**Background**

Readers in large libraries order books to their seats, and staff spend hours walking them there. We want an indoor delivery robot that balances on two wheeled legs and carries the books in a locked box. Libraries and schools will order it from our catalogue, about 100 a year. We are a small builder of service robots. We can set up only a few mould tools, and our powder printer can't take a piece as long as the robot itself.

**Goals**

- Carry 10 kg. A4 volumes (297 × 210 mm) must lie flat in the box.
- Travel no taller than 700 mm, so that seated readers see over it. Beside a desk, raise the box's lid to at least 700 mm.
- Reach 2 m/s on the level, climb a 1:12 ramp, and cross a 15 mm door threshold from standstill.
- Lean the body 10° to either side with both tyres upright on the floor.
- Run for 2 hours at an average of 200 W.
- Let one person change the batteries by hand, without tools.
- When the stop button is pressed, settle on the floor before the drives lose power.
- Keep the box locked on the way. Staff must be able to open it when the batteries are flat.

**Constraints**

- At most 700 mm wide and 550 mm long, to pass between shelves.
- At most 40 kg empty, so that two people can lift it.
- Supply of 43.2 V nominal.
- No cable outside the body and legs that a bag strap could catch.
- Half a litre of drink spilt in the box must not reach the electronics.
- Indoor floors, sometimes damp from mopping.

## Design

**What each leg has to hold**

I budget 31.5 kg for the robot. With 10 kg of books that is 41.5 kg, or 204 N on each wheel. A hard sideways knock can put all 407 N on one wheel.

The low travelling height sets the knee. With 200 mm thighs and shanks and the knee bent 133°, the hip axis is 248 mm above the floor and the robot is about 615 mm high. The axle then lies 191 mm horizontally from the knee. Less the wheel's and half the shank's weight, 186 N × 0.191 m = 35.5 N·m, all the time it travels so low. On one leg it is about 75 N·m.

At the other end of travel, with the knee bent 40°, hip and axle are 2 × 200 × cos 20° = 376 mm apart, which lifts the lid to 90 + 376 + 330 = 796 mm.

**Three driven joints in each leg**

Hip pitch and knee would be enough to change height. They can also tilt the body, by making one leg shorter, but then the tyres tilt too, and at 10° one edge of a 40 mm tyre lifts 7 mm. A roll joint in each hip keeps the legs upright while the body leans. It has a price. The wheel runs 200 mm outside the roll axis, so roll must hold 204 N × 0.2 m, less about 7 N·m from the leg's own weight: 34 N·m.

**Where the knee motor goes**

A motor at the knee is simplest, but motor and output bearing alone weigh 1.1 kg, and they would swing on a 200 mm arm. I put the knee actuator on the hip pitch axis, outboard of the pitch actuator, and drive the shank from there.

A belt on 36 mm pulley radii would pull 120 N·m / 0.036 m = 3.3 kN before any pretension. I use a rod between two equal 36 mm levers, a parallelogram. An eye of 10.5 mm radius on that lever reaches 46.5 mm, just inside the thigh's wall at 47.5 mm.

At both ends of travel the rod's arm shrinks to 36 × sin 33.5° = 19.9 mm, so peak torque gives 6.0 kN. Between its eyes, the rod is 10 × 10.5 mm at its thinnest and lies 5.25 mm off the pin line there: 57 MPa direct and 173 MPa bending, 230 MPa in all. That calls for 7075 aluminium. The pins are in double shear, and the PTFE-lined bushes bear 60 MPa.

**One actuator, six times**

Knee and roll need nearly the same torque, so all six joints share one actuator, 106 mm across and 72 mm long. That makes 600 a year of one design. A bought frameless motor gives 5.75 N·m rated and 18.1 N·m peak. One planetary stage of 7:1, at 95%, makes 38 and 120 N·m.

A 10:1 stage with the same 72-tooth ring would need an 8-tooth sun with a 5.4 mm core. At 120 N·m its shear would be about 400 MPa, against 126 MPa in the 12-tooth sun. I keep 7:1.

A crossed-roller bearing carries the leg. With the robot on one wheel, the pitch bearing takes 407 N × 0.18 m = 73 N·m of tilt. Steel stop rings limit roll and pitch, and two lugs in the thigh limit the knee.

Each driver board sits behind its rotor and reads a magnet on it. A magnetic turn counter keeps count without power, so no joint has to home.

**Wheels without gears**

The threshold sets the wheel's torque. A 90 mm radius on a 15 mm edge has a 50 mm arm: 204 N × 0.05 m = 10 N·m. The ramp needs only 1.5 N·m a wheel. A leg actuator here would be strong enough, but its 72 mm case is longer than the 40 mm tyre is wide. I use a gearless hub motor of 5 N·m rated and 15 N·m peak; 320 rpm on a 180 mm tyre is 3.0 m/s. The rim slides over the closed motor and is held by one M6 screw, with three dowels for the torque, so a tyre change doesn't open the motor.

**Body, batteries and box**

An 8 mm rear bulkhead carries both roll actuators, which lie behind it. Two 6 mm spine walls join it to a 6 mm front bulkhead. The packs sit ahead of that, where they balance the roll actuators, and slide out sideways. Two packs of 43.2 V and 5 Ah hold 432 Wh.

The box stands on two rails. When a leg rolls out by 45°, the hip collar rises more than 110 mm above the hip axis, and the box begins at 101 mm. So the box has a notch over each hip. A perforated shelf of 2 mm aluminium lies across the roofs of these notches and carries the books. The room there is 238 mm wide and 313 mm long, but the shelf is 226 mm wide and 238 mm long, so that it passes the lid's opening. Adhesive strips that let go when pulled hold it down.

Dams 20 mm high hold a spill over the middle of the box's floor, and a pipe takes it down through the body. A solenoid bolt locks the lid. A key in the box's cheek draws the bolt back 8 mm, where 6 mm frees it.

**How the pieces are made**

At 100 robots a year, most load-bearing pieces are turned, milled or laser-cut from aluminium, without moulds. Mould tools go to four pieces. The box tub is too long for the printer. The two body shells surround packs and power board and need a flame-retardant grade. The tyre is moulded onto its rim. Shell and tub walls are 2.5 to 2.8 mm with 0.6° of draft. The body's top covers, the box's top and lid, and the battery bay are printed in PA12. Bay, top covers and fuse lid also enclose packs and power board, so theirs is a flame-retardant grade.

**Cables across moving joints**

Supply and CAN run from driver to driver down each leg, so one cable crosses each joint. Pitch turns 310°, too far for a plain loop. There the cable winds like a clock spring between a spool on the hip coupling and the hip sleeve. At the knee it is a loop inside the thigh.

**Assembly and service**

The roll and pitch actuators are closed first. The roll actuators go onto the rear bulkhead, then the hip carriers and pitch actuators. Spine walls, front bulkhead, floor, battery bay and the body's boards come next. Each finished leg then plugs in and slides onto its coupling, which closes the knee actuator and is held by eight radial screws. Shells, deck, rails and box follow. The shelf goes in once the plugs behind the box's end walls are joined and covered, and the packs go in last. The fuses are under a gasketed lid below the box, so the shelf has to come out before the box does.

**Check against the brief**

- **10 kg payload:** to be tested. In the 615 mm crouch it would be met only with the books near the middle, and with little margin. My piece-by-piece sum is nearer 33.9 kg than 31.5 kg, which raises the knee to 37.8 N·m and roll to about 36 N·m, against 38 N·m. Books 30 mm to one side already take the nearer knee to 38.7 N·m. With the shank level, the knee would need 39 N·m, so the robot may pass through that pose but not stay in it. If a knee motor runs hot, the robot stops and stands taller, or sits down; a hot roll motor is relieved only by sitting down. With books aboard, which it feels in the knees' currents, it therefore travels at 685 mm, with the knee bent 110°: 197 N × 0.172 m = 34 N·m. Roll stays at about 36 N·m at any height, so both joints need a heat test there with 10 kg aboard. The stop then has 70 mm further to sink.
- **A4 books flat:** met, on the shelf, which costs 2 mm of height. Straight on the notch roofs, a centred book would rest on only about 10 mm at each side, and one pushed against a wall would slip off the other roof and tilt. On the shelf, such a book overhangs by about 8 mm at the side and at most 38 mm at an end, and stays flat. Loading is to be tested. The opening is 283 mm long and the lidar's hood hangs 37 mm over its front, so a book goes in at a slant, rear end first. A high stack will be awkward.
- **Height:** met, 615 mm travelling, 685 mm with books, and 796 mm to the raised lid.
- **Speed, ramp, threshold:** met on paper, 3.0 m/s and 10.8 N·m of 15 at the heavier mass. The threshold needs a floor test, because the robot must lean into it.
- **10° lean:** met for movement, as the roll range is ±45° and the legs differ by 31 mm. Holding it is to be tested. With 10 kg aboard, about 8 N moves to the lower side's wheel, which in the crouch takes that knee to about 39 N·m, past its 38 N·m, and that roll joint close to it. From the taller stance that knee needs 205 N × 0.177 m = 36 N·m. Standing taller doesn't relieve the roll joint, so how long it may hold the lean has to be worked out from its heating.
- **2 hours:** to be tested. 432 Wh / 200 W = 2.2 h, but holding torque uses power even at rest. Two hours take 400 Wh, which leaves 32 Wh. The sit-down on low charge keeps back 22 Wh of them. The other 10 Wh are about 2% of the capacity, which ageing cells soon lose, so the packs must hold more.
- **Battery change:** met when the robot has sat down. If it has collapsed without power, a leg may have to be moved aside first. A collapse can hurt someone, so the robot sits down by itself at 5% charge, with 432 Wh × 0.05 = 22 Wh still in the packs. A blown fuse or a failed driver can still drop it, as the joints have no brakes; what catches it then must be settled before release.
- **Stop:** to be tested. The drives stay on for two seconds while it sits down. Fully folded knees still leave its feet 100 mm above the floor. The wheels must then swing back behind the hip axis, where they no longer balance it, so this last drop has to be planned first.
- **Locked box, opened without power:** met, by bolt and key.
- **Size:** met, 620 mm wide and 485 mm long.
- **Mass:** met, about 33.9 kg by sum, to be weighed.
- **Supply:** met, 43.2 V.
- **Cables:** not shown yet. All lie within the outline, but the hip bays are open, so dust and fingers, and perhaps a bag strap, can reach the loops there. Finger safety there is missed: the rolling hip can crush a finger. A guard must keep fingers and straps out of each bay; its fit over ±45° has to be worked out. The folding knee can crush a finger between thigh and shank, and needs a guard too.
- **Damp floors:** to be tested. Each wheel motor is a closed can with a lip seal.
- **Spill:** to be tested. The dams hold over a litre, but the pipe presses only 1 mm into its foam washer, and the box's four mounting screws pass through the floor between the dams. Those screws, and the end walls' feet under them, are therefore bedded in sealant, the screws afresh each time the box comes off for a fuse.

The cable spiral is the piece I trust least. Its bending depends on a few millimetres of length, and it needs a life test.

The model that follows doesn't have the hip and knee guards yet, and I hold its release for them.

design.py (build123d, millimetres) builds the pieces and their assembly, and ends with product, the parts list, where each made piece names the folder of its shop programs. Its other words: bodies: what moves as one, the first standing still; joins: how the copies of a body hold; joints: a tree, each at 0 in the pose drawn; flexible: thin and springy; stops: copies that meet at the end of a range; loops: pins that close a linkage; couples: gears, screws, belts and cables; rolls: how it runs on the floor; order: each copy with the way it comes from, and how far; show: about six seconds of the product at work; along: threaded on before the wire is fixed; carries: the load of its use; yearly: how many are made in a year; spec: the ratings, loads, sizes and flows of such a product; drives: what moves each axis; tools: tool points with their payload; balances: it walks, flies, swims or balances; harnesses: wires and cables with their ends, holds and runs, cut to length. Part 1 of 5:

FILE: design.py
"""Wheel-legged delivery robot: an eight-axis balancing base under a cargo box."""
import math
from functools import cache

from build123d import *


# ---- Skeleton. Body pieces are drawn about the middle of the hip axis; +x is the robot's left.
LINK = 200  # hip to knee, and knee to axle
ROLL_X = 90
TRACK = 580
TYRE_D, TYRE_W = 180, 40
THIGH_DROP, KNEE_BEND = 30, 133
SHANK_DROP = 180 - THIGH_DROP - KNEE_BEND
HIP_Z = TYRE_D / 2 + LINK * (math.sin(math.radians(THIGH_DROP)) + math.sin(math.radians(SHANK_DROP)))
ROLL_RANGE, PITCH_RANGE, KNEE_RANGE = (-45, 45), (-110, 200), (40, 153)
LEVER, LEVER_ANGLE = 36, 186.5  # crank and shank lever of the knee's parallelogram
SIDES = (1, -1)

# ---- Body
WALL, BOX_WALL, CORNER_R = 2.5, 2.8, 1.4  # and the radius in the mouldings' inside corners
DRAFT = 0.6  # degrees on the moulded shells
REAR_HALF, BODY_HALF, CHEEK_HALF, NOSE_HALF = 148, 146, 145, 104
NOSE_Y, CHEEK_Y, BAY_FRONT, BAY_REAR = -240, -145, -64, 80
BELLY_Z, RIM_Z, TOP_Z, TOP_BEVEL = -78, 79, 100, 22
CHIN_Y, CHIN_Z, CHIN_BLEND = -150, -25, 5
TAIL_ROWS, TAIL_FACET, TAIL_HALF = ((BELLY_Z, 140), (0, 166), (RIM_Z, 204)), 40, 105  # height, and where the side ends there
GUIDE_T, GUIDE_W = 6, 10

# ---- Box
BOX_HALF, FACE_HALF, FACE_Y, BOX_JOINT, BOX_SIDE_END, BOX_REAR = 145, 100, -235, -135, 203, 243
FOOT_HALF, FOOT_FACE_HALF, FOOT_Y, FOOT_CHEEK_Y = 122, 94, -220, -150
BOX_Z, STEP_Z, STEP_BEVEL, STEP_BLEND, BROW_Z, BOX_TOP, BROW_BEVEL = 101, 182, 12, 7, 307, 330, 16
HIP_NOTCH_X, HIP_NOTCH_Y, HIP_NOTCH_Z = 94, (-112, 94), STEP_Z - STEP_BEVEL - 2
LID_FRONT, LID_REAR, LID_T, LID_GAP, LID_LEDGE = FACE_Y + BROW_BEVEL, 159, 3, 0.7, 9
LIDAR, LIDAR_BODY, LIDAR_COLLAR, LIDAR_TILT, LIDAR_AT = 65, 26, 37, 20, (0, -199, 308)

# ---- Leg. Its pieces have x along the link and z outward, counted from the robot's centre plane.
DRUM_D, DRUM_BORE, DRUM_START, CAP_START, CAP_END = 120, 115.6, 197, 253.3, 260
SLEEVE_END, WAIST_D, TONGUE_START, COLLAR_START, COLLAR_STEP = 134, 88, 148.8, 170, 188
CUFF_D, CUFF_T, CUFF_FLARE, CUFF_GRIP, TONGUE_HALF = 112.8, 1.2, 160, 0.4, 15  # the actuator spreads the cuff by its grip
RING_D, RING_W = 100, 9
THIGH_HUB_R, THIGH_BACK, THIGH_TAPER, THIGH_SHOULDER = 57.5, 50, 16, 174  # its lower edge rises at that angle, and its back falls from the shoulder to the tip
KNEE_TIP, PLATE_CHIN, COVER_CHIN = (LINK + 30, 10, 11), (LINK + 12, -20, 22), (LINK + 9, -16, 20)
PLATE_THROAT, COVER_THROAT = 115, 166  # where the taper ends on the thigh's inner plate, and on its cover
CROWN_Z, CROWN_BEVEL, CROWN_SLOPE, CROWN_RAMP = 257, 5, 30, (140, 186)  # the cover's raised face, which runs out toward the knee
THIGH_IN, THIGH_FLOOR, THIGH_RIM, THIGH_OUT = 217, 224, 249, 253
SHANK_IN, SHANK_OUT, ANKLE_R, BOSS_IN = 230.5, 248.5, 29, 212

# ---- Fits and fasteners
EDGE, BOND, SEALANT = 0.5, 0.06, 0.16  # lead-in chamfer; play of a bonded seat, and of one that is set in sealant
THREAD_PITCH = {3: 0.5, 4: 0.7, 5: 0.8, 6: 1.0}
CLEARANCE = {3: 3.4, 4: 4.5, 5: 5.5}
PILOT, SMALL_PILOT = 2.3, 1.7  # for thread-forming screws 2.9 and 2.2
CLINCH_HOLE = 5.4
SEAT_6803, SEAT_6001 = 26.03, 27.985  # a sliding seat for retaining compound, and an N7 housing
BOARD_T = 1.6


def polar(r, angle, centre=(0, 0)):
    return (centre[0] + r * math.cos(math.radians(angle)), centre[1] + r * math.sin(math.radians(angle)))


def lean(depth):
    return depth * math.tan(math.radians(DRAFT))


def bolt_circle(d, count, first=0, centre=(0, 0)):
    return [polar(d / 2, first + k * 360 / count, centre) for k in range(count)]


def corners(size, centre=(0, 0), margin=4):
    """The four screw holes of a board."""
    return [(centre[0] + s * (size[0] / 2 - margin), centre[1] + k * (size[1] / 2 - margin)) for s in SIDES for k in SIDES]


def broken(*profile, edge=EDGE):
    """A turned section with a lead-in chamfer on every square outside corner."""
    turn = sum(a[0] * b[1] - b[0] * a[1] for a, b in zip(profile, profile[1:] + profile[:1]))
    points = []
    for a, b, c in zip(profile[-1:] + profile, profile, profile[1:] + profile[:1]):
        legs = [Vector((p[0] - b[0]) / 2, p[1] - b[1]) for p in (a, c)]
        size = min(edge, 0.4 * min(leg.length for leg in legs))
        if b[0] and legs[1].cross(legs[0]).Z * turn > 0 and abs(legs[0].dot(legs[1])) < 1e-6:
            points += [(b[0] + 2 * size * leg.normalized().X, b[1] + size * leg.normalized().Y) for leg in legs]
        else:
            points.append(b)
    return points


def ring(bore, d, start, end, edge=EDGE):
    return broken((bore, start), (d, start), (d, end), (bore, end), edge=edge)


# ---- Leg actuator: z = 0 is its mounting face, and it lies toward -z
CASE_D, CASE_BORE, COVER_SEAT, COVER_BORE = 106, 98.2, 101, 90  # the bore pilots the rotor over the stator: its play is less than the air gap
CASE_FLOOR, DRIVER_Z, COVER_FLOOR, ACTUATOR_END = -16, -58.5, -69, -72
OUTPUT_BORE, OUTPUT_OD, OUTPUT_W, NIP = 50, 80, 13, 0.15  # both rings of the RB5013 stand proud by the nip, so the screws squeeze them
STATOR_BORE, STATOR_D, STACK_Z, END_TURNS = 71, 90, (-49, -20), 3.5
MAGNETS_BORE, MAGNETS_D, MAGNETS_Z = 91, 97.5, (-54.7, -19)
PHASE_R, PHASE_ANGLES, PHASE_D = 43, (173, 180, 187), 1.8
LEAD_R, LEAD_D, LEAD_CHANNEL_R, LEAD_NOTCH, LEAD_NOTCH_DEPTH = 50.75, 2, 51.8, 22, 6  # insulated leads, potted in a channel behind the bore
# Three planets share the sun's load, on a face of 12 modules. Rated: 350 N each and 890 MPa on the flanks; in a peak 1120 N and 1590 MPa, with 130 MPa in the sun's core.
# The sun's wind-up loads its rotor end 1.7 times at most: 1170 MPa rated, of 1500 that last, and 2080 MPa in a peak, of 2400.
MODULE, SUN_TEETH, PLANET_TEETH, RING_TEETH, PRESSURE_ANGLE, SHIFT, BACKLASH = 0.9, 12, 30, 72, 25, 0.25, 0.04
RATIO, PLANET_RATIO = 1 + RING_TEETH / SUN_TEETH, -RING_TEETH / PLANET_TEETH
GEAR_Z, SUN_END, NEEDLES_W = (-28.3, -17.5), -52.5, 10
# The ring gear runs on as the steel tube that carries the stator. It slides into the housing, and the output bearing shuts its six lobes into their pockets: 460 N and 60 MPa each in a peak.
RING_GEAR_D, RING_SEAT, RING_COLLAR_D, RING_GEAR_TOP = STATOR_BORE - BOND, STATOR_BORE - BOND / 2, 75, -OUTPUT_W - 0.05
LOBES, LOBE_D, LOBE_Z = bolt_circle(STATOR_BORE, 6, 30), 8, -15
GEAR_COVER_D, GEAR_COVER_Z, ROTOR_BEARING_Z = 67, -29.3, (-40, -45)
RETAINER_GROOVE_D, RETAINER_Z, RETAINER_T = 68.6, (-37.1, -36), 1  # a retaining ring keeps the gear cover, and with it the rotor, on its shoulder
BELL_WEB, SPLINE_PILOT = (-55.7, -53.2), 9.1
BELL_CONE_D, BELL_CONE_Z = 66, -48  # the web thickens toward the hub, and so holds the air gap against the magnets' one-sided pull
ENCODER_D, ENCODER_SEAT, ENCODER_T, ENCODER_Z, MAGNET_CUP_D, MAGNET_CUP_Z = 6, 6.1, 2.5, -56.3, 14, SUN_END - 0.3
PLANET_PINS, PIN_D, PIN_LENGTH, PLANET_BORE = bolt_circle(MODULE * (SUN_TEETH + PLANET_TEETH), 3, 60), 10, 26, 13.98
PIN_SEAT = PIN_D - 0.02
OUTPUT_DOWELS, DOWEL_D, DOWEL_Z = bolt_circle(30, 3), 8, (-14, 6)
MOUNT_HOLES, OUTPUT_HOLES = bolt_circle(94, 8, 22.5), bolt_circle(40, 6, 30)
MOUNT_THREAD, PILOT_BORE, PILOT_DEPTH, DOWEL_DEPTH, HEAD_BORE = 12.2, CASE_D + 0.1, 2, 7, 9.5
BOSS_D, SEAL_D = 55, 70  # every driven part runs in a 55 x 70 lip seal
# Four dogs take a rear cover's torque, 580 N each in a peak; its close spigot and eight M4 screws take the leg's bending, 400 N a screw at 80 N m.
COVER_SCREW_Z, COVER_SCREW_ANGLES, COVER_SCREW_HOLE = -66.6, [22.5 + 45 * k for k in range(8)], 4.3
FLAT_R, FLAT_END, DOG_W, DOG_ROOT, DOG_ANGLES = 52.8, -62.3, 14, COVER_FLOOR + 0.3, range(0, 360, 90)
PLUG_Y, SOCKET_X, WHEEL_SOCKET_X, SOCKET_PEGS = 30, -11, -39, [(0.35, -5.35), (0.35, 5.35)]  # Micro-Fit 3.0 headers, 1 x 6
BELL_HOLES, BELL_HOLE_D = bolt_circle(52, 6), 18
GASKET_T, SQUEEZED, BRIDGE_X, FET_H, HEAT_PAD = 1.5, 1.2, -27, 1, (8, 38)
DRIVER_FACE = DRIVER_Z - BOARD_T
SPIGOT_END, LAND_Z = DRIVER_FACE - SQUEEZED, DRIVER_FACE - FET_H - SQUEEZED

HOUSING_SECTION = broken((OUTPUT_OD - 0.02, -NIP), (OUTPUT_OD - 0.02, -OUTPUT_W), (RING_SEAT, -OUTPUT_W), (RING_SEAT, STACK_Z[1]), (CASE_BORE, STACK_Z[1]), (CASE_BORE, DRIVER_Z),
                         (COVER_SEAT, DRIVER_Z), (COVER_SEAT, ACTUATOR_END), (CASE_D, ACTUATOR_END), (CASE_D, -NIP), edge=0.3)
RING_TIP_D, LOBE_TIP_D = MODULE * (RING_TEETH - 2 - 2 * SHIFT) - 0.1, STATOR_BORE + LOBE_D
RING_GEAR_INSIDE = ((GEAR_COVER_D, RING_GEAR_TOP), (GEAR_COVER_D, LOBE_Z), (RING_TIP_D, LOBE_Z), (RING_TIP_D, GEAR_COVER_Z), (GEAR_COVER_D, GEAR_COVER_Z), (GEAR_COVER_D, STACK_Z[0]))
PLANET_SECTION = ring(PLANET_BORE, MODULE * (PLANET_TEETH + 2 - 2 * SHIFT), *GEAR_Z, 0.3)
CARRIER_SECTION = broken((0, -NIP), (0, GEAR_Z[1] + 0.3), (BOSS_D, GEAR_Z[1] + 0.3), (BOSS_D, -OUTPUT_W), (OUTPUT_BORE + 0.01, -OUTPUT_W), (OUTPUT_BORE + 0.01, -NIP))
GEAR_COVER_SECTION = broken((23, GEAR_Z[0] - 0.3), (23, -35), (SEAT_6803, -35), (SEAT_6803, -45.5), (34, -45.5), (34, RETAINER_Z[1]), (GEAR_COVER_D - 0.03, RETAINER_Z[1]),
                            (GEAR_COVER_D - 0.03, GEAR_COVER_Z), (60, GEAR_COVER_Z), (60, GEAR_Z[0] - 0.3))
BELL_SECTION = broken((SPLINE_PILOT, -34.5), (SPLINE_PILOT, MAGNET_CUP_Z), (MAGNET_CUP_D, MAGNET_CUP_Z), (MAGNET_CUP_D, BELL_WEB[0]), (96, BELL_WEB[0]), (96, MAGNETS_Z[0]),
                      (MAGNETS_BORE - BOND, MAGNETS_Z[0]), (MAGNETS_BORE - BOND, BELL_WEB[1]), (BELL_CONE_D, BELL_WEB[1]), (19.6, BELL_CONE_Z), (19.6, ROTOR_BEARING_Z[1]), (17.005, ROTOR_BEARING_Z[1]), (17.005, -34.5), edge=0.3)
MAGNET_CUP_SECTION = broken((0, MAGNET_CUP_Z), (0, ENCODER_Z + ENCODER_T), (ENCODER_SEAT, ENCODER_Z + ENCODER_T), (ENCODER_SEAT, BELL_WEB[0]),
                            (MAGNET_CUP_D - BOND, BELL_WEB[0]), (MAGNET_CUP_D - BOND, MAGNET_CUP_Z), edge=0.3)
COVER_CUP = ((CASE_D, ACTUATOR_END), (CASE_D, COVER_FLOOR), (COVER_SEAT - 0.03, COVER_FLOOR), (COVER_SEAT - 0.03, SPIGOT_END), (COVER_BORE, SPIGOT_END), (COVER_BORE, LAND_Z), (0, LAND_Z))

# ---- Hip: where the three actuators' faces lie
ROLL_FACE, PITCH_FACE, KNEE_FACE, MOUNT_T = 88, 116, THIGH_IN + PILOT_DEPTH, 6
NECK_END = PITCH_FACE - KNEE_FACE
COUPLING_HEADS = NECK_END + 25
COVER_SECTION = broken((0, ACTUATOR_END), *COVER_CUP, edge=0.3)
YOKE_R, YOKE_Z, YOKE_BASE, YOKE_HALF = 57, (PITCH_FACE - PILOT_DEPTH, PITCH_FACE + MOUNT_T), (61, 76), 40
YOKE_SLOT, SLEEVE_D, SLEEVE_SCREWS = (48, 61, -8, 8), 2 * YOKE_R, [(65, s * 25) for s in SIDES]
# End stops: the tooth of a steel ring under the actuator's screws meets a cam on the driven part, with 3.4 kN and 170 MPa at peak torque.
STOP_BORE, STOP_T, TOOTH_R, TOOTH_HALF, CAM_R, CAM_GAP = 82, 3, 31.5, 15, 39.5, 0.5
PITCH_TOOTH = sum(PITCH_RANGE) / 2 + 90
ROLL_CAM_HALF, PITCH_CAM_HALF = (180 - (high - low) / 2 - TOOTH_HALF for low, high in (ROLL_RANGE, PITCH_RANGE))
ROLL_CAM_END, PITCH_CAM_END = ROLL_FACE - MOUNT_T - CAM_GAP, NECK_END + MOUNT_T + CAM_GAP
# The leg's cable, in a braid, lies like a clock spring between the coupling's spool and the sleeve: 2.5 turns at one stop and 3.3 at the other.
# The spool's inner flange and the sleeve's floor part it from cam and tooth, and an ETFE tie round a bar of each piece holds its ends.
SPIRAL_FLOOR, TIE_T, SPOOL_D, SLEEVE_WALL, SLEEVE_TIP, SLEEVE_TIE = YOKE_Z[1] + STOP_T + 2.4, 0.9, 2 * CAM_R + 1, 1.8, 36, 17
SPIRAL_ROOF = SLEEVE_END - 1.2
SPOOL_Z = (PITCH_CAM_END + STOP_T, SPIRAL_FLOOR - TIE_T - KNEE_FACE)
SPOOL_CORE, OUTER_FLANGE_Z = 50, (SPIRAL_ROOF + 0.2 - KNEE_FACE, SPIRAL_ROOF + 2.2 - KNEE_FACE)
NECK_PAD_Z = (ACTUATOR_END - 4, ACTUATOR_END)  # thickens the coupling's floor where it carries the leg's bending past the cable slots
NECK_TIE_R, NECK_TIE, TIE_HOLE, NECK_SLOT = 31, 60, 3.5, (27, 15, 6.6)  # the slot's middle, half length and width
TIE_HOLES = [polar(NECK_TIE_R + off, s * NECK_TIE) for s in SIDES for off in (-1.5, 4.5)]
COUPLING_SECTION = broken((0, NECK_END), (BOSS_D, NECK_END), (BOSS_D, ACTUATOR_END), *COVER_CUP, edge=0.3)

# ---- Thigh, linkage and shank
THIGH_WALL, THIGH_WALL_ENDS, THIGH_SLOT = 2.5, (164, 100), (50, 70, -8, 8)
THIGH_SCREWS = [polar(53, a) for a in (90, 135, 225, 270)]  # under the drum
RIB_SCREWS, RIB_HEADS, RIB_HEAD_BORE, RIB_THREAD = [(82, 4), (132, 4)], THIGH_FLOOR - 0.5, 6.5, 5.3  # from inboard, into blind threads of the cover
DRUM_SCREW_Z, DRUM_SCREW_ANGLES, ARM_ANGLES = 236, (90, 180, 270), (-52, 62)
COLLAR_SCREWS, COLLAR_THREAD, COLLAR_CHANNEL_R = [polar(56.5, a) for a in (-20, 20)], 10, 58
CRANK_Z, ROD_Z, ROD_T, EYE_R, ROD_PIN, ROD_BORE = (224.5, 248.5), 239.5, 10, 10.5, 10, 12
CRANK_HEADS, CRANK_CORE_R, PIN_HEAD_D, PIN_HEAD_T, KNEE_STOP_TOP = 228.5, 12.5, 12.5, 1.5, 234
CRANK_FLANK = math.degrees(math.acos((BOSS_D / 2 - EYE_R) / LEVER))
FORK_W, FORK_R, FORK_FLARE = 10.6, 18.5, 30
FORK_Z = (ROD_Z - FORK_W / 2, ROD_Z + FORK_W / 2)
# Knee and rod rock on PTFE-lined steel bushes, which bear 140 MPa in motion; peak torque puts 60 MPa on them, with the wheel's tilting moment.
KNEE_PIN, KNEE_SPIGOT, KNEE_BORE, KNEE_FLANGE_D, KNEE_Z = 15, 12, 17, 23, (SHANK_IN - 0.5, THIGH_RIM)
KNEE_FLANGE_Z = (KNEE_Z[0] + 1.05, KNEE_Z[1] - 1.05)
# A wrapped bush takes its bore from its seat. Seats H7 and journals f7, as ISO 3547 asks, leave 0.003 to 0.09 of play in the rod and 0.006 to 0.09 in the knee.
ROD_JOURNAL, KNEE_JOURNAL, BUSH_WALL = ROD_PIN - 0.02, KNEE_PIN - 0.025, 0.99
ROD_PIN_SEAT = ROD_JOURNAL - 0.03
CHANNEL, CHANNEL_W, CHANNEL_DEPTH, BOSS_START, POCKET_DEPTH = (19, 152), 10, 6.5, 131, 4
WHEEL_BOARD_START, WHEEL_BOARD_SCREWS, WHEEL_BOARD_THREAD = 148, [(153, -16), (153, 16), (LINK + 21.5, 0)], 7.3
LEG_CABLE, BRAIDED_CABLE = 4.4, 5
CRANK_PIN_SECTION = broken((0, CRANK_Z[0]), (PIN_HEAD_D, CRANK_Z[0]), (PIN_HEAD_D, CRANK_Z[0] + PIN_HEAD_T), (ROD_JOURNAL, CRANK_Z[0] + PIN_HEAD_T), (ROD_JOURNAL, CRANK_Z[1]), (0, CRANK_Z[1]))
# The rod pin swings out from between the thigh's plates, so a head and a snap ring in a DIN 471 groove keep it, both sunk into the shank
SNAP_GROOVE_D, SNAP_GROOVE_W, SNAP_LAND, SNAP_PLAY, SNAP_T, SNAP_W = 9.6, 1.1, 0.6, 0.1, 1, 1.3
PIN_RECESS, ROD_HEAD_T = PIN_HEAD_D + 0.5, 1
SNAP_START = SHANK_OUT - SHANK_IN - ROD_HEAD_T + SNAP_PLAY
SNAP_GROOVE = (SNAP_START, SNAP_START + SNAP_GROOVE_W)
ROD_PIN_END = SNAP_GROOVE[1] + SNAP_LAND
ROD_PIN_SECTION = broken((0, 0), (PIN_HEAD_D, 0), (PIN_HEAD_D, ROD_HEAD_T), (ROD_JOURNAL, ROD_HEAD_T), (ROD_JOURNAL, ROD_PIN_END), (0, ROD_PIN_END), edge=0.3)
KNEE_PIN_SECTION = broken((0, THIGH_IN + 0.5), (KNEE_SPIGOT - 0.02, THIGH_IN + 0.5), (KNEE_SPIGOT - 0.02, KNEE_Z[0]), (KNEE_JOURNAL, KNEE_Z[0]), (KNEE_JOURNAL, THIGH_OUT - 1),
                          (20, THIGH_OUT - 1), (20, THIGH_OUT + 1), (0, THIGH_OUT + 1))
COLLAR_SECTION = broken((CASE_D + 0.1, TONGUE_START), (DRUM_D - 1.4, TONGUE_START), (DRUM_D - 1.4, COLLAR_STEP), (DRUM_D, COLLAR_STEP), (DRUM_D, THIGH_IN), (CASE_D + 0.1, THIGH_IN))
RING_T, RING_BOARD_D, RING_BOARD_Z, RING_BOARD_SCREWS = 2, 97, 254, [(0, -24), (0, 24)]

# ---- Wheel and hub motor
HUB_FACE, HUB_NECK, HUB_HOLES = 247, 54, bolt_circle(42, 6, 30)
HUB_STATOR_BORE, HUB_STATOR_D, HUB_STACK_Z, HUB_POCKET = 92, 116, (270, 284), (36, 86, 272)
HUB_MAGNETS_D, HUB_MAGNETS_Z, HUB_PHASES = 124, (269, 286), [(-21.5, k * 4.2) for k in (-1, 0, 1)]
WHEEL_BEARING_Z, AXLE_END, AXLE_POCKET, AXLE_THREAD = (HUB_FACE, 274), 235.5, 0.8, (238.5, 245.8)
FLANGE_D, FLANGE_Z, AXLE_WASHER_T = 28, 285, 2
WHEEL_DOWELS, ROTOR_SCREWS, WHEEL_DOWEL_HOLE = bolt_circle(21, 3), bolt_circle(21, 3, 60), 3.05  # the dowels pass the torque from rotor to rim, 480 N each in a peak
RIB_D, RIB_Z = 138, (TRACK / 2 - 8, TRACK / 2 + 8)  # the tyre is vulcanised onto the rim, over this rib
TYRE_Z, TYRE_SHOULDER, GROOVES, SIPES = ((TRACK - TYRE_W) / 2, (TRACK + TYRE_W) / 2), 12, (-9, -3, 3, 9), 36
# The motor is a closed can with a lip seal on the hub's neck. The wheel slides over it, so a tyre is changed without opening it.
ROTOR_D, ROTOR_START, ROTOR_WEB, HUB_WEB = 129, 262, (289, 293), 268
MOTOR_COVER_D, MOTOR_COVER_END, MOTOR_COVER_POCKET, WHEEL_SEAL_END = 126.5, 268.5, (76, 116, 264), ROTOR_START + 4
MOTOR_SCREW_Z, MOTOR_SCREW_ANGLES = 265.7, range(45, 360, 90)
RIM_BORE, RIM_D, DISH_D, SPOKE_TOP, RIM_HUB_TOP, SPOKES = 12, 134, 126, 296.5, 299, 10
HUB_SECTION = broken((SEAT_6001, HUB_FACE), (HUB_NECK - 0.03, HUB_FACE), (HUB_NECK - 0.03, SHANK_OUT + 1), (BOSS_D, SHANK_OUT + 3), (BOSS_D, HUB_WEB), (95, HUB_WEB), (95, HUB_STACK_Z[0]),
                     (HUB_STATOR_BORE - BOND, HUB_STACK_Z[0]), (HUB_STATOR_BORE - BOND, HUB_STACK_Z[1]), (24, HUB_STACK_Z[1]), (24, WHEEL_BEARING_Z[1] + 8), (SEAT_6001, WHEEL_BEARING_Z[1] + 8))
ROTOR_SECTION = broken((0, ROTOR_WEB[0]), (120, ROTOR_WEB[0]), (120, HUB_MAGNETS_Z[1]), (HUB_MAGNETS_D + BOND, HUB_MAGNETS_Z[1]), (HUB_MAGNETS_D + BOND, MOTOR_COVER_END),
                       (MOTOR_COVER_D, MOTOR_COVER_END), (MOTOR_COVER_D, ROTOR_START), (RIM_D, ROTOR_START), (RIM_D, TYRE_Z[0] - 0.3), (ROTOR_D - 0.1, TYRE_Z[0] - 0.3),
                       (ROTOR_D - 0.1, ROTOR_WEB[1]), (0, ROTOR_WEB[1]), edge=0.3)
MOTOR_COVER_SECTION = broken((SEAL_D, ROTOR_START), (MOTOR_COVER_D - SEALANT, ROTOR_START), (MOTOR_COVER_D - SEALANT, MOTOR_COVER_END), (MOTOR_COVER_POCKET[1], MOTOR_COVER_END),
                             (MOTOR_COVER_POCKET[1], WHEEL_SEAL_END + 1), (SEAL_D - 6, WHEEL_SEAL_END + 1), (SEAL_D - 6, WHEEL_SEAL_END), (SEAL_D, WHEEL_SEAL_END), edge=0.3)
RIM_SECTION = broken((0, ROTOR_WEB[1]), (ROTOR_D, ROTOR_WEB[1]), (ROTOR_D, TYRE_Z[0]), (RIM_D, TYRE_Z[0]),
                     (RIM_D, RIB_Z[0]), (RIB_D, RIB_Z[0]), (RIB_D, RIB_Z[1]), (RIM_D, RIB_Z[1]), (RIM_D, TYRE_Z[1]), (DISH_D, TYRE_Z[1]), (DISH_D, RIM_HUB_TOP), (0, RIM_HUB_TOP))
AXLE_SECTION = broken((0, AXLE_END - AXLE_POCKET), (8, AXLE_END - AXLE_POCKET), (8, AXLE_THREAD[0]), (10, AXLE_THREAD[0]), (10, HUB_FACE + 0.5), (11.99, HUB_FACE + 0.5),
                      (11.99, WHEEL_BEARING_Z[1] + 8), (16.8, WHEEL_BEARING_Z[1] + 8), (16.8, FLANGE_Z), (FLANGE_D, FLANGE_Z), (FLANGE_D, ROTOR_WEB[0]),
                      (RIM_BORE - 0.03, ROTOR_WEB[0]), (RIM_BORE - 0.03, RIM_HUB_TOP - 0.5), (0, RIM_HUB_TOP - 0.5))
INNER_SPACER_SECTION = ring(12.1, 16, WHEEL_BEARING_Z[0] + 8, WHEEL_BEARING_Z[1], 0.3)
OUTER_SPACER_SECTION = ring(24, 27.9, WHEEL_BEARING_Z[0] + 8, WHEEL_BEARING_Z[1], 0.3)

# ---- Frame
PLATE_T, MOUNT_H, FLOOR_END = 3, 3, 150
FLOOR_Z, DECK_Z = BELLY_Z + WALL + PLATE_T, TOP_Z - PLATE_T
FRONT_WALL_Y, REAR_WALL_Y, SPINE_X = (BAY_FRONT - 6, BAY_FRONT), (ROLL_FACE - 6, ROLL_FACE + PILOT_DEPTH), (22, 28)
FRONT_MID, REAR_MID, SPINE_MID = sum(FRONT_WALL_Y) / 2, ROLL_FACE - 3, sum(SPINE_X) / 2
SHELL_SCREW_Z, EDGE_THREAD = 62, 11
SHELL_HALF = {FRONT_MID: BODY_HALF, REAR_MID: REAR_HALF - 0.2}  # at each bulkhead's screws
BULKHEAD_HALF = {y: half - WALL - 0.15 for y, half in SHELL_HALF.items()}
SPINE_SCREW_Z = (-62, 30, 88)
SPINE_WINDOW = [(-35, -38, 20), (35, -38, 20), (35, 8, 3), (66, 8, 14), (66, 76, 14), (-35, 76, 14)]  # the pitch actuator's end swings into its lower part
PACK_TIE_Y = 42
SPINE_SCREWS = [(s * SPINE_MID, z) for s in SIDES for z in SPINE_SCREW_Z]
SPINE_EDGE_SCREWS = [(s * SPINE_MID, 10) for s in SIDES]
RAIL_X, RAIL_W, RAIL_H, RAIL_Y = 60, 20, 8, (-125, 175)
RAIL_SCREWS = [(s * RAIL_X, y) for s in SIDES for y in (FRONT_MID, REAR_MID)]
PARTITION_Y, PARTITION_FOOT = 186, 25
BOX_SCREWS = [(s * RAIL_X, y) for s in SIDES for y in (BOX_JOINT + PARTITION_FOOT, PARTITION_Y - PARTITION_FOOT)]
FEET = [(s * 90, y) for y in (-131, 135) for s in SIDES]
ROLL_AXES = [(s * ROLL_X, 0) for s in SIDES]
FAN_Z, FAN_PITCH = -42, 32
FAN_SCREWS = [(k * FAN_PITCH / 2, FAN_Z + k * FAN_PITCH / 2) for k in SIDES]
RESISTOR_AT, RESISTOR_EARS = (0, 130), [(-20, -10.7), (20, 10.7)]
RESISTOR_SCREWS = [(RESISTOR_AT[0] + x, RESISTOR_AT[1] + y) for x, y in RESISTOR_EARS]
TRAY_T, TRAY_Z, TRAY_HALF, TRAY_END, TRAY_EAR, TRAY_GAP = 2, 56, 84, 196, 76, 34
TRAY_SCREWS = [(s * 48, 69) for s in SIDES]
POWER_BOARD, POWER_AT, STANDOFF_H = (160, 76), (0, 157), 8
POWER_HOLES = corners(POWER_BOARD) + [(0, 30), (27, -22), (-27, -22)]  # the inner posts take the push on the fuses
POWER_POSTS = [(POWER_AT[0] + x, POWER_AT[1] + y) for x, y in POWER_HOLES]
PACK_X, PACK_Y, PACK_Z = (14, BODY_HALF), (-119.5, -72.5), (-64, 32)
BAY_HALF, BAY_WALL, PACK_PLAY, PACK_KEY = 136, 2.1, 0.4, 8
BAY_ROOF, PACK_MID = PACK_Z[1] + PACK_PLAY + BAY_WALL, sum(PACK_Y) / 2
BAY_WALL_SCREWS, BAY_FLOOR_SCREWS = [(s * 100, 43) for s in SIDES], [(s * 70, -130) for s in SIDES]
DOCK_SCREWS = [(7, 20), (-7, -20)]
MOTION_BOARD, MOTION_AT, MOTION_Z = (120, 44), (0, -99), 42.5
COMPUTER, COMPUTER_AT, COMPUTER_Z = (100, 79), (0, -165), -14

# ---- Face of the body, and the box's fittings
RECESS_Y, RECESS_Z, RECESS_HALF, SILL_Z = -233, (2, 55), (96, 85), 27
CAMERAS, CAMERA_D, BEZEL_D, RANGER_Z, SENSOR_Y = [(s * 74, 39) for s in SIDES], 14, 19, 16, -222
SENSOR_SCREWS = [(9, 9), (-9, -9)]
CHEEK_PANEL, VENTS, VENT_Z = (4, 92, 8, 76), range(60, 85, 6), (-15, 3)  # along the cheek from its front corner
FRONT_COVER_SCREWS = [(s * 85, -222) for s in SIDES]
REAR_COVER_SCREWS = [(s * x, y) for s in SIDES for x, y in ((129, 208), (70, 235))]
FRONT_BEVEL_SCREWS, REAR_BEVEL_SCREWS = [(s * 136.5, -113) for s in SIDES], [(s * 137.5, 138) for s in SIDES]
LEDGE_Z, LEDGE_T, LEDGE_W = RIM_Z - 7, 1.5, 15  # moulded inside the shells' rims, under the bosses for these screws
FUSE_HATCH, HATCH_SCREWS, HATCH_RIM = (-45, 45, 134, 185, 6), [(8, 124), (8, 195)], TOP_Z + 4  # under the box
BOX_FLOOR = TOP_Z + RAIL_H
CARGO_Z, DRAIN_D = BOX_FLOOR + BOX_WALL, 8
# What is spilt in the cargo room stays between two dams, and runs through a pipe to the floor; each cable way has a collar
DAM_Y, DAM_H, RIB_T, COLLAR_H = (BOX_JOINT - 2, PARTITION_Y + 2), 20, 2, 7
PIPE_D, PIPE_WALL, PIPE_Z, DRAIN_SEAL_T = 12, 1, (BELLY_Z, BOX_FLOOR - 2), 3  # the pipe's end presses a third into a foam washer under the box
STOP_AT, BUTTON_AT = (-20, 207), (-48, 58)
FRONT_WAY, REAR_WAY = (-22, 22, -180, -152, 8), (STOP_AT[0] - 16, STOP_AT[0] + 16, 196, 218, 8)  # cables between body and box
BROW_SCREWS = [(s * 108, 314) for s in SIDES]
GLASS, GLASS_Z, SCREEN = (122, 96), 238, (112, 84)
GRILLE_Z, GRILLE_COUNT, GRILLE_PITCH, SPEAKER_D = 148, (26, 6), 5, 36
BOX_BOARD, BOX_BOARD_AT = (156, 36), (0, 255)
LIDAR_HOLES = [(s * 24, k * 18) for s in SIDES for k in SIDES]  # Livox Mid-360 base, 48 x 36
LIDAR_SILL, COWL_HALF, COWL_END, COWL_TOP = 292.5, 17, -96, 357.5
LIDAR_SOCKET_Z, LIDAR_SOCKET_L, LIDAR_PLUG_D, LIDAR_PLUG_L = 13, 8, 15, 45  # M12 x 1 connector, IEC 61076-2-101
# The lid's right edge is rounded about its hinge pins, so the knuckles lie flush. Open, it leans past the upright on the frame's edge.
KNUCKLE_R, KNUCKLE_W, HINGE_Y, HINGE_PIN, HINGE_PIN_L, LID_OPEN = 5.5, 18, (-10, 95), 4, 40, 110
HINGE_X, HINGE_Z = BROW_BEVEL + KNUCKLE_R - BOX_HALF, BOX_TOP - KNUCKLE_R
GRIP_Y, RIB_DEPTH, KEEPER_Y = (-122, -67), 14, (BOX_JOINT + 4, BOX_JOINT + 12)
HAND_HOLE, HAND_SCREWS = (-42, 42, 132, 178, 12), [(s * 51, 155) for s in SIDES]  # to the plugs between box and body
SHELF, SHELF_Z = (-113, 113, -93, 145, 8), HIP_NOTCH_Z + BOX_WALL  # it lies on the roofs of the hip notches, and passes the lid's opening
# The latch is screwed to the front partition, and its bolt bears in a hole of it, 2 mm from the keeper: a 300 N tug on the lid puts 25 MPa on that hole
LATCH_X, LATCH_Z, LATCH_STROKE, LATCH_PLATE, BOLT_TAIL = 82, 307, 10, (38, 22), 46
LATCH_SCREWS = corners(LATCH_PLATE, (LATCH_X, LATCH_Z))
LOCK_ALONG, LOCK_Z, LOCK_LENGTH, LOCK_CAM, LOCK_HOLE, LOCK_NOTCH = 26, 274.5, 30, 25, 16.5, 3  # without power, a key in the left cheek draws the bolt back 8 mm by its tail


# ---------------------------------------------------------------- Sketch helpers
def outline(points):
    """A closed outline through (x, y) or (x, y, corner radius)."""
    corners = [p[:2] for p in points]
    turn = sum(a[0] * b[1] - b[0] * a[1] for a, b in zip(corners, corners[1:] + corners[:1]))
    with BuildSketch(mode=Mode.PRIVATE) as sketch:
        Polygon(*(corners if turn > 0 else corners[::-1]), align=None)
        for x, y, radius in (p for p in points if len(p) > 2):
            fillet(sketch.vertices().sort_by_distance((x, y, 0))[0], radius)
    return sketch.sketch


def plan(half, inset=0):
    """An outline that is symmetric about x = 0, from its left half, front to rear, with its sides set in."""
    points = [*half, *((-p[0], *p[1:]) for p in reversed(half))]
    moved = []
    for a, b, c in zip(points[-1:] + points, points, points[1:] + points[:1]):
        n, m = (Vector(p[1] - q[1], q[0] - p[0]).normalized() for p, q in ((a, b), (b, c)))
        shift = (n + m) * (inset / (1 + n.dot(m)))
        moved.append((b[0] + shift.X, b[1] + shift.Y, *b[2:]))
    return outline(moved)


def rectangle(x0, x1, y0, y1, radius=0):
    return outline([(x, y, radius) if radius else (x, y) for x, y in ((x0, y0), (x1, y0), (x1, y1), (x0, y1))])


def around(opening, margin):
    x0, x1, y0, y1, radius = opening
    return rectangle(x0 - margin, x1 + margin, y0 - margin, y1 + margin, radius + margin)


def discs(d, *centres):
    with BuildSketch(mode=Mode.PRIVATE) as sketch:
        with Locations(*(centres or [(0, 0)])):
            Circle(d / 2)
    return sketch.sketch


def sector(r, half):
    """A slice of a disc, that many degrees to each side of +x."""
    return discs(2 * r) & outline([(0, 0), *(polar(2 * r, half * k / 2) for k in range(-2, 3))])


def channel(floor_r, middle, half, width=12.5):
    """What an end mill takes from a bore's wall, out to that radius and over that many degrees to each side."""
    with BuildSketch(mode=Mode.PRIVATE) as sketch:
        with BuildLine(mode=Mode.PRIVATE):
            arc = CenterArc((0, 0), floor_r - width / 2, middle - half, 2 * half)
        SlotArc(arc, width)
    return sketch.sketch


def prism(sketch, start, end, along="z"):
    """A sketch in (x, y), (y, z) or (x, z), extruded between two levels of the third axis."""
    plane = {"z": Plane.XY.offset(start), "x": Plane.YZ.offset(start), "y": Plane.XZ.offset(-end)}[along]
    with BuildPart(mode=Mode.PRIVATE) as part:
        extrude(plane * sketch, end - start, dir=plane.z_dir)
    return part.part


def drafted(sketch, start, end, angle=DRAFT):
    """A sketch in (x, y) at the level start, which narrows on its way to the level end."""
    with BuildPart(mode=Mode.PRIVATE) as part:
        extrude(sketch, abs(end - start), taper=angle)
    return Pos(0, 0, start) * (part.part if end > start else part.part.mirror(Plane.XY))


def turned(*profile):
    """A section of (diameter, z), revolved about z."""
    with BuildPart(mode=Mode.PRIVATE) as part:
        revolve(Plane.XZ * outline([(d / 2, *rest) for d, *rest in profile]), Axis.Z)
    return part.part


def softened(sketch, radius):
    """The sketch with a radius in every sharp corner, as a cutter leaves it."""
    with BuildSketch(mode=Mode.PRIVATE) as soft:
        add(sketch)
        ways = lambda v: [e.tangent_at(t) for e in soft.edges() for t in (0, 1) if (e.position_at(t) - Vector(v)).length < 1e-5]
        fillet([v for v in soft.vertices() if abs(ways(v)[0].dot(ways(v)[1])) < 0.995], radius)
    return soft.sketch


def crowned(solid, radius):
    """The solid with a radius round its top face."""
    return solid.fillet(radius, solid.faces().sort_by(Axis.Z)[-1].edges())


def cut(*solids):
    add(list(solids), mode=Mode.SUBTRACT)


def holes(d, centres, start, end, along="z"):
    cut(prism(discs(d, *centres), min(start, end), max(start, end), along))


def seat(d, places, depth):
    """Bores with a lead-in; each place has its z axis out of the face."""
    cut(*(place * turned((0, -depth), (d, -depth), (d, -EDGE), (d + 2 * EDGE, 0), (0, 0)) for place in places))


def bosses(d, centres, start, end, along="z"):
    add(prism(discs(d, *centres), min(start, end), max(start, end), along))


def tapped(size, centres, face, depth, along="z"):
    """Blind threads that run from a face by a signed depth; the tap drill goes two pitches further."""
    holes(size, centres, face, face + depth, along)
    holes(size - THREAD_PITCH[size], centres, face, face + depth + math.copysign(2 * THREAD_PITCH[size], depth), along)


def countersunk(size, places, depth):
    """Seats for ISO 10642 screws; each place has its z axis out of the face."""
    head, shank = 2.24 * size, CLEARANCE[size]
    cone = turned((0, -depth), (shank, -depth), (shank, (shank - head) / 2), (head + 0.6, 0.3), (0, 0.3))
    cut(*(place * cone for place in places))


def facing(origin, way, x=None):
    return Location(Plane(origin, x, way))


def looking_ahead(x, y, z):
    return facing((x, y, z), (0, -1, 0), (1, 0, 0))


def radial(r, z, angles):
    return [facing((*polar(r, a), z), (*polar(1, a), 0), (0, 0, 1)) for a in angles]


def level(centres, at, way=1, along="z"):
    """Places on a face square to one axis, each with its z axis along that axis or against it."""
    k = "xyz".index(along)
    return [facing((*c[:k], at, *c[k:]), tuple(way * (i == k) for i in range(3)), (0, 1, 0) if k == 0 else (1, 0, 0)) for c in centres]


def flank(teeth, shift, thinning, r):
    """Half the angle that an involute tooth takes up at radius r."""
    involute = lambda a: math.tan(a) - a
    pressure = math.radians(PRESSURE_ANGLE)
    base = MODULE * teeth / 2 * math.cos(pressure)
    return math.degrees((math.pi / 2 + 2 * shift * math.tan(pressure) - thinning / MODULE) / teeth + involute(pressure) - involute(math.acos(min(base / r, 1))))


def gear_outline(teeth, shift):
    radii = [MODULE * (teeth / 2 + shift + k) for k in (-1.25, -0.1, 1)]
    with BuildSketch(mode=Mode.PRIVATE) as sketch:
        with BuildLine():
            for k in range(teeth):
                rise, fall, then = ([polar(r, n * 360 / teeth + side * flank(teeth, shift, BACKLASH, r)) for r in radii] for n, side in ((k, -1), (k, 1), (k + 1, -1)))
                ThreePointArc(*rise)
                Line(rise[2], fall[2])
                ThreePointArc(*fall[::-1])
                Line(fall[0], then[0])
        make_face()
    return sketch.sketch


def broach_outline(teeth, shift, heights, first=0):
    """Corners of a broach for inner teeth; heights are in modules from the shifted pitch line."""
    radii = [MODULE * (teeth / 2 + shift + k) for k in heights]
    return [polar(r, (k + first) * 360 / teeth + side * flank(teeth, shift, -BACKLASH, r)) for k in range(teeth) for side in (-1, 1) for r in radii[::-side]]


def stacked(*levels):
    """Straight lofts through (z, sketch)."""
    with BuildPart(mode=Mode.PRIVATE) as part:
        loft([Plane.XY.offset(z) * sketch for z, sketch in levels], ruled=True)
    return part.part


def handed(left):
    with BuildPart() as right:
        add(left.mirror(Plane.XZ))
    return right.part


# ---------------------------------------------------------------- Outer bodies
def front_plan(inset=0, end=BAY_FRONT):
    return plan([(NOSE_HALF, NOSE_Y, max(8 - inset, 3)), (CHEEK_HALF, CHEEK_Y, 40 - inset), (BODY_HALF, end + inset)], inset)


def rear_plan(side_end, inset=0, start=BAY_REAR):
    taper = lean(side_end - BAY_REAR)
    return plan([(REAR_HALF + lean(BAY_REAR - start + inset), start - inset), (REAR_HALF - taper, side_end, 8), (TAIL_HALF - taper, side_end + TAIL_FACET, 8)], inset)


def box_plan(inset=0):
    return plan([(FACE_HALF, FACE_Y, 14), (BOX_HALF, BOX_JOINT - 5, 14), (BOX_HALF, BOX_SIDE_END, 14), (FACE_HALF, BOX_REAR, 14)], inset)


def foot_plan(inset=0):
    return plan([(FOOT_FACE_HALF, FOOT_Y, 8), (FOOT_HALF, FOOT_CHEEK_Y, 14), (FOOT_HALF, BOX_SIDE_END, 14), (FOOT_FACE_HALF, BOX_REAR - 15, 8)], inset)


@cache
def front_body(wall=0):
    """The front of the body below its rim; with a wall, the room inside."""
    past = 1 if wall else 0
    side = outline([(NOSE_Y - 17, CHIN_Z + 10 + 1.2 * wall), (CHIN_Y + wall / 3, BELLY_Z + wall + lean(10), 20), (0, BELLY_Z + wall + lean(10 + CHIN_Y)), (0, TOP_Z), (NOSE_Y - 17, TOP_Z)])
    bilge = plan([(BODY_HALF - 7, BELLY_Z - 1, 8 - wall), (BODY_HALF + 0.1, BELLY_Z + 6.1, 8 - wall), (BODY_HALF + 0.1, TOP_Z)], wall)
    with BuildPart(mode=Mode.PRIVATE) as body:
        add(prism(front_plan(wall, BAY_FRONT + past), BELLY_Z - 1, RIM_Z + past))
        add(prism(side, -200, 200, "x"), mode=Mode.INTERSECT)
        under = [e for face in body.faces() if face.normal_at().Z < -0.5 for e in face.edges()]
        fillet([e for e in under if under.count(e) == 1 and e.center().Y < BAY_FRONT - 1], CHIN_BLEND - wall)
        add(looking_ahead(0, BAY_FRONT + 1, 0) * drafted(bilge, 0, 180), mode=Mode.INTERSECT)
    return body.part


@cache
def rear_body(wall=0):
    """The tail of the body below its rim; with a wall, the room inside."""
    past = 3 if wall else 0
    (low, near), (middle, far), rim = TAIL_ROWS
    rows = ((low - 2, near - 2 * (far - near) / (middle - low)), (middle, far), rim)
    with BuildPart(mode=Mode.PRIVATE) as body:
        add(stacked(*((z, rear_plan(end, wall + lean(RIM_Z - z), BAY_REAR - past)) for z, end in rows)))
        split(bisect_by=Plane(Pos(0, FLOOR_END, BELLY_Z + wall) * Rot(DRAFT, 0, 0)))
        fillet([e for e in body.faces().sort_by(Axis.Z)[0].edges() if e.center().Y > BAY_REAR + 1], CORNER_R + WALL - wall)
    return body.part

@cache
def front_crown(wall=0):
    past = 1 if wall else 0
    return stacked((RIM_Z, front_plan(1.5 * wall, BAY_FRONT + past)), (RIM_Z + 1, front_plan(1.5 * wall, BAY_FRONT + past)),
                   (TOP_Z - wall, front_plan(TOP_BEVEL + 0.4 * wall, BAY_FRONT + past)))


@cache
def rear_crown(wall=0):
    start, end = BAY_REAR - (1 if wall else 0), TAIL_ROWS[-1][1]
    return stacked((RIM_Z, rear_plan(end, 1.5 * wall, start)), (RIM_Z + 1, rear_plan(end, 1.5 * wall, start)),
                   (TOP_Z - wall, rear_plan(end, TOP_BEVEL + 0.4 * wall, start)))


@cache
def box_body(wall=0):
    """The box below its brow, with a notch over each hip; with a wall, the room inside."""
    low, high = STEP_Z - STEP_BEVEL + 0.6 * wall, STEP_Z + 0.6 * wall
    foot, upper = drafted(foot_plan(wall), low, BOX_FLOOR + wall if wall else BOX_Z), drafted(box_plan(wall), BROW_Z, high)
    with BuildPart(mode=Mode.PRIVATE) as body:
        loft([foot.faces().sort_by(Axis.Z)[-1], upper.faces().sort_by(Axis.Z)[0]], ruled=True)
        add([foot, upper])
        fillet([e for e in body.edges() if abs(e.center().Z - high) < 0.01], STEP_BLEND - wall)
        fillet([e for e in body.edges() if abs(e.center().Z - low) < 0.01], CORNER_R + wall)
        for side in SIDES:
            notch = rectangle(side * (HIP_NOTCH_X - wall), side * 170, HIP_NOTCH_Y[0] - wall, HIP_NOTCH_Y[1] + wall, 6 + wall)
            cut(crowned(drafted(notch, BOX_Z - 1, HIP_NOTCH_Z + wall), CORNER_R + wall))
        if wall:
            fillet([e for e in body.edges() if e.length > 50 and abs(e.center().X) > HIP_NOTCH_X + 15 and BOX_FLOOR + 20 < e.center().Z < low - 20
                    and min(abs(e.center().Y - y) for y in HIP_NOTCH_Y) < 2 * wall], 2)
            fillet(body.faces().sort_by(Axis.Z)[0].edges(), CORNER_R)
    return body.part


@cache
def box_brow(wall=0):
    return stacked((BROW_Z, box_plan(1.2 * wall)), (BOX_TOP - 2.2 * wall, box_plan(BROW_BEVEL - 0.3 * wall)))


def thigh_outline(inset=0, throat=PLATE_THROAT, chin=PLATE_CHIN):
    back = THIGH_BACK - inset
    rise = (throat - 20) * math.tan(math.radians(THIGH_TAPER))
    with BuildSketch(mode=Mode.PRIVATE) as sketch:
        Circle(THIGH_HUB_R - inset)
        add(outline([(0, -back), (20, -back), (throat, rise - back, 70), chin, KNEE_TIP, (THIGH_SHOULDER, back, 25), (0, back)]))
    return softened(sketch.sketch, 8)


def thigh_cover_outline():
    return thigh_outline(0, COVER_THROAT, COVER_CHIN)


def shank_outline():
    tip = [(*polar(9 * side, LEVER_ANGLE + 90, polar(LEVER + EYE_R, LEVER_ANGLE)), 9.5) for side in (1, -1)]
    with BuildSketch(mode=Mode.PRIVATE) as sketch:
        add(outline([tip[0], (0, -20.5, 22), (60, -14, 100), (112, -14, 20), (130, -22, 10), (LINK, -26), (LINK, 26), (130, 22, 60), (90, 17, 100), (-5, 21.5, 22), tip[1]]))
        add(discs(2 * ANKLE_R, (LINK, 0)))
    return softened(sketch.sketch, 20)


def boss_outline(inset=0, start=BOSS_START):
    """The shank's wide end, which the driver and its cover follow."""
    half = 26 - (LINK - start) * 4 / 70 - inset
    with BuildSketch(mode=Mode.PRIVATE) as sketch:
        add(outline([(start, -half, 4), (LINK, inset - 26), (LINK, 26 - inset), (start, half, 4)]))
        add(discs(2 * (ANKLE_R - inset), (LINK, 0)))
    return softened(sketch.sketch, 20)


# ---------------------------------------------------------------- Leg actuator
def lobed(d):
    """The ring gear's front end, or its pocket: lobes round a disc of that diameter."""
    play = d - RING_GEAR_D
    return softened(discs(d) + discs(LOBE_D + play, *LOBES), 2.2 - play / 2)


def cover_screw_places():
    return radial(FLAT_R, COVER_SCREW_Z, COVER_SCREW_ANGLES)


def dogs(play=0, angles=DOG_ANGLES):
    return [Rot(0, 0, a) * rectangle(COVER_BORE / 2 - 5, CASE_D, play - DOG_W / 2, DOG_W / 2 - play) for a in angles]


def lead_channel():
    return channel(LEAD_CHANNEL_R, PHASE_ANGLES[1], PHASE_ANGLES[1] - PHASE_ANGLES[0])


def make_actuator_housing():
    with BuildPart() as housing:
        add(turned(*HOUSING_SECTION))
        cut(prism(discs(CASE_BORE) - discs(RING_COLLAR_D), STACK_Z[1], CASE_FLOOR), prism(lead_channel(), ACTUATOR_END, CASE_FLOOR))
        cut(prism(lobed(RING_SEAT), LOBE_Z, -OUTPUT_W))
        cut(*(prism(dog, ACTUATOR_END, COVER_FLOOR) for dog in dogs()))
        cut(prism(dogs()[0], COVER_FLOOR, DRIVER_Z))  # the cables leave here, and the driver's tab keys in
        cut(*(prism(Rot(0, 0, a) * rectangle(FLAT_R, CASE_D, -8, 8), ACTUATOR_END, FLAT_END) for a in COVER_SCREW_ANGLES))
        cut(*(place * prism(discs(COVER_SCREW_HOLE), -4, 1) for place in cover_screw_places()))
        tapped(4, MOUNT_HOLES, 0, -MOUNT_THREAD)
    return housing.part


def ring_gear_teeth():
    return broach_outline(RING_TEETH, -SHIFT, (-1, -0.3, 0.45, 1.25), first=0.5)


def sun_spline():
    return broach_outline(SUN_TEETH, SHIFT, (-1.15, -0.5, 0.3, 1.08))


def make_ring_gear():
    with BuildPart() as gear:
        add(turned(*broken(*RING_GEAR_INSIDE, (RING_GEAR_D, STACK_Z[0]), (RING_GEAR_D, RING_GEAR_TOP), edge=0.3)))
        add(prism(lobed(RING_GEAR_D) - discs(GEAR_COVER_D + 2), LOBE_Z, RING_GEAR_TOP))
        cut(prism(outline(ring_gear_teeth()), GEAR_COVER_Z, LOBE_Z))
        holes(RETAINER_GROOVE_D, [(0, 0)], *RETAINER_Z)
    return gear.part


def make_sun_gear():
    with BuildPart() as gear:
        add(prism(gear_outline(SUN_TEETH, SHIFT), SUN_END, GEAR_Z[1]))  # the teeth run on as the spline in the rotor
    return gear.part


def make_planet_gear():
    with BuildPart() as gear:
        add(prism(gear_outline(PLANET_TEETH, -SHIFT), *GEAR_Z))
        holes(PLANET_BORE, [(0, 0)], *GEAR_Z)
        chamfer([e for e in gear.edges().filter_by(GeomType.CIRCLE) if e.is_closed], 0.3)
    return gear.part


def make_planet_carrier():
    with BuildPart() as carrier:
        add(turned(*CARRIER_SECTION))
        holes(5, OUTPUT_HOLES, 0, GEAR_Z[1])
        holes(PIN_SEAT, PLANET_PINS, GEAR_Z[0] + PIN_LENGTH, GEAR_Z[1])  # pins and dowels are pressed down to their holes' floors
        holes(DOWEL_D - 0.03, OUTPUT_DOWELS, *DOWEL_Z)
    return carrier.part


def make_gear_cover():
    with BuildPart() as cover:
        add(turned(*GEAR_COVER_SECTION))
    return cover.part


def make_rotor_bell():
    with BuildPart() as bell:
        add(turned(*BELL_SECTION))
        holes(BELL_HOLE_D, BELL_HOLES, BELL_WEB[0], BELL_CONE_Z)
        cut(prism(outline(sun_spline()), DRIVER_Z, GEAR_Z[0]))
    return bell.part


def make_magnet_cup():
    """Centres the encoder's magnet, and keeps it off the steel sun."""
    with BuildPart() as cup:
        add(turned(*MAGNET_CUP_SECTION))
    return cup.part


def heat_land():
    return Pos(BRIDGE_X, 0) * panel(HEAT_PAD, 1, 0.25)


def cover_features():
    """What both rear covers have: dogs, a land that takes the transistors' heat, notches for leads and cables, and threads."""
    reliefs = [Rot(0, 0, a) * discs(7, (COVER_SEAT / 2 - 0.7, s * (DOG_W / 2 + 3.4))) for a in DOG_ANGLES for s in SIDES]
    cut(prism(discs(CASE_D + 2) - discs(COVER_SEAT - 0.4) - dogs(0.02) + reliefs, ACTUATOR_END, DOG_ROOT))
    cut(prism(discs(COVER_BORE) - heat_land(), COVER_FLOOR, LAND_Z))
    cut(prism(rectangle(-60, -40, -LEAD_NOTCH / 2, LEAD_NOTCH / 2), SPIGOT_END - LEAD_NOTCH_DEPTH, SPIGOT_END))
    cut(prism(dogs()[0], COVER_FLOOR, SPIGOT_END))
    cut(*(place * prism(discs(4), -10, 0) for place in cover_screw_places()))


def make_actuator_cover():
    """It goes on after the driver's plugs, over their wires, which lie in its open notch."""
    with BuildPart() as cover:
        add(turned(*COVER_SECTION))
        cover_features()
    return cover.part


def stop_cam(half):
    """The boss of a driven part, with the cam that meets the stop ring's tooth."""
    with BuildSketch(mode=Mode.PRIVATE) as cam:
        add([discs(BOSS_D), sector(CAM_R, half)])
        fillet([cam.vertices().sort_by_distance((*polar(BOSS_D / 2, s * half), 0))[0] for s in SIDES], 3.4)
    return cam.sketch


def neck_slots():
    """Where the cable rises from the neck to the knee's driver: one for each hand."""
    middle, half, width = NECK_SLOT
    return Sketch() + [channel(NECK_TIE_R + width / 2, s * middle, half, width) for s in SIDES]


def make_hip_coupling():
    with BuildPart() as coupling:
        add(turned(*COUPLING_SECTION))
        add(prism(stop_cam(PITCH_CAM_HALF), PITCH_CAM_END, SPOOL_Z[0]))
        for flange in (SPOOL_Z, OUTER_FLANGE_Z, NECK_PAD_Z):
            bosses(SPOOL_D, [(0, 0)], *flange)
        cut(prism(discs(SPOOL_D) - discs(SPOOL_CORE), SPOOL_Z[1], OUTER_FLANGE_Z[0]))
        cover_features()
        cut(prism(neck_slots(), OUTER_FLANGE_Z[0], COVER_FLOOR))
        holes(TIE_HOLE, TIE_HOLES, OUTER_FLANGE_Z[0], COVER_FLOOR)
        holes(CLEARANCE[5], OUTPUT_HOLES, NECK_END, COVER_FLOOR)
        holes(HEAD_BORE, OUTPUT_HOLES, COUPLING_HEADS, COVER_FLOOR)
        holes(DOWEL_D + 0.03, OUTPUT_DOWELS, NECK_END, NECK_END + DOWEL_DEPTH)
    return coupling.part


def make_board_gasket():
    """Presses the driver onto its ledge, however thick the board comes."""
    with BuildPart() as gasket:
        add(prism(discs(COVER_SEAT - 0.6) - discs(COVER_BORE + 4) - rectangle(-60, 0, -LEAD_NOTCH / 2, LEAD_NOTCH / 2), 0, GASKET_T))
    return gasket.part


def stop_ring_blank():
    with BuildSketch(mode=Mode.PRIVATE) as blank:
        add(discs(CASE_D) - discs(STOP_BORE))
        add(sector(STOP_BORE / 2 + 1, TOOTH_HALF) - discs(2 * TOOTH_R))
        for side in SIDES:  # one of these lies over the hip carrier's cable slot
            add(Rot(0, 0, side * PITCH_TOOTH) * rectangle(YOKE_SLOT[0] - 0.5, CASE_D, YOKE_SLOT[2] - 2, YOKE_SLOT[3] + 2, 3.5), mode=Mode.SUBTRACT)
    return blank.sketch


def make_stop_ring():
    with BuildPart() as stop:
        add(prism(stop_ring_blank(), 0, STOP_T))
        countersunk(4, level(MOUNT_HOLES, STOP_T), STOP_T + 1)
    return stop.part


# ---------------------------------------------------------------- Hip, thigh and linkage
def on_roll_axis(points):
    return [(y, ROLL_X - x) for x, y in points]
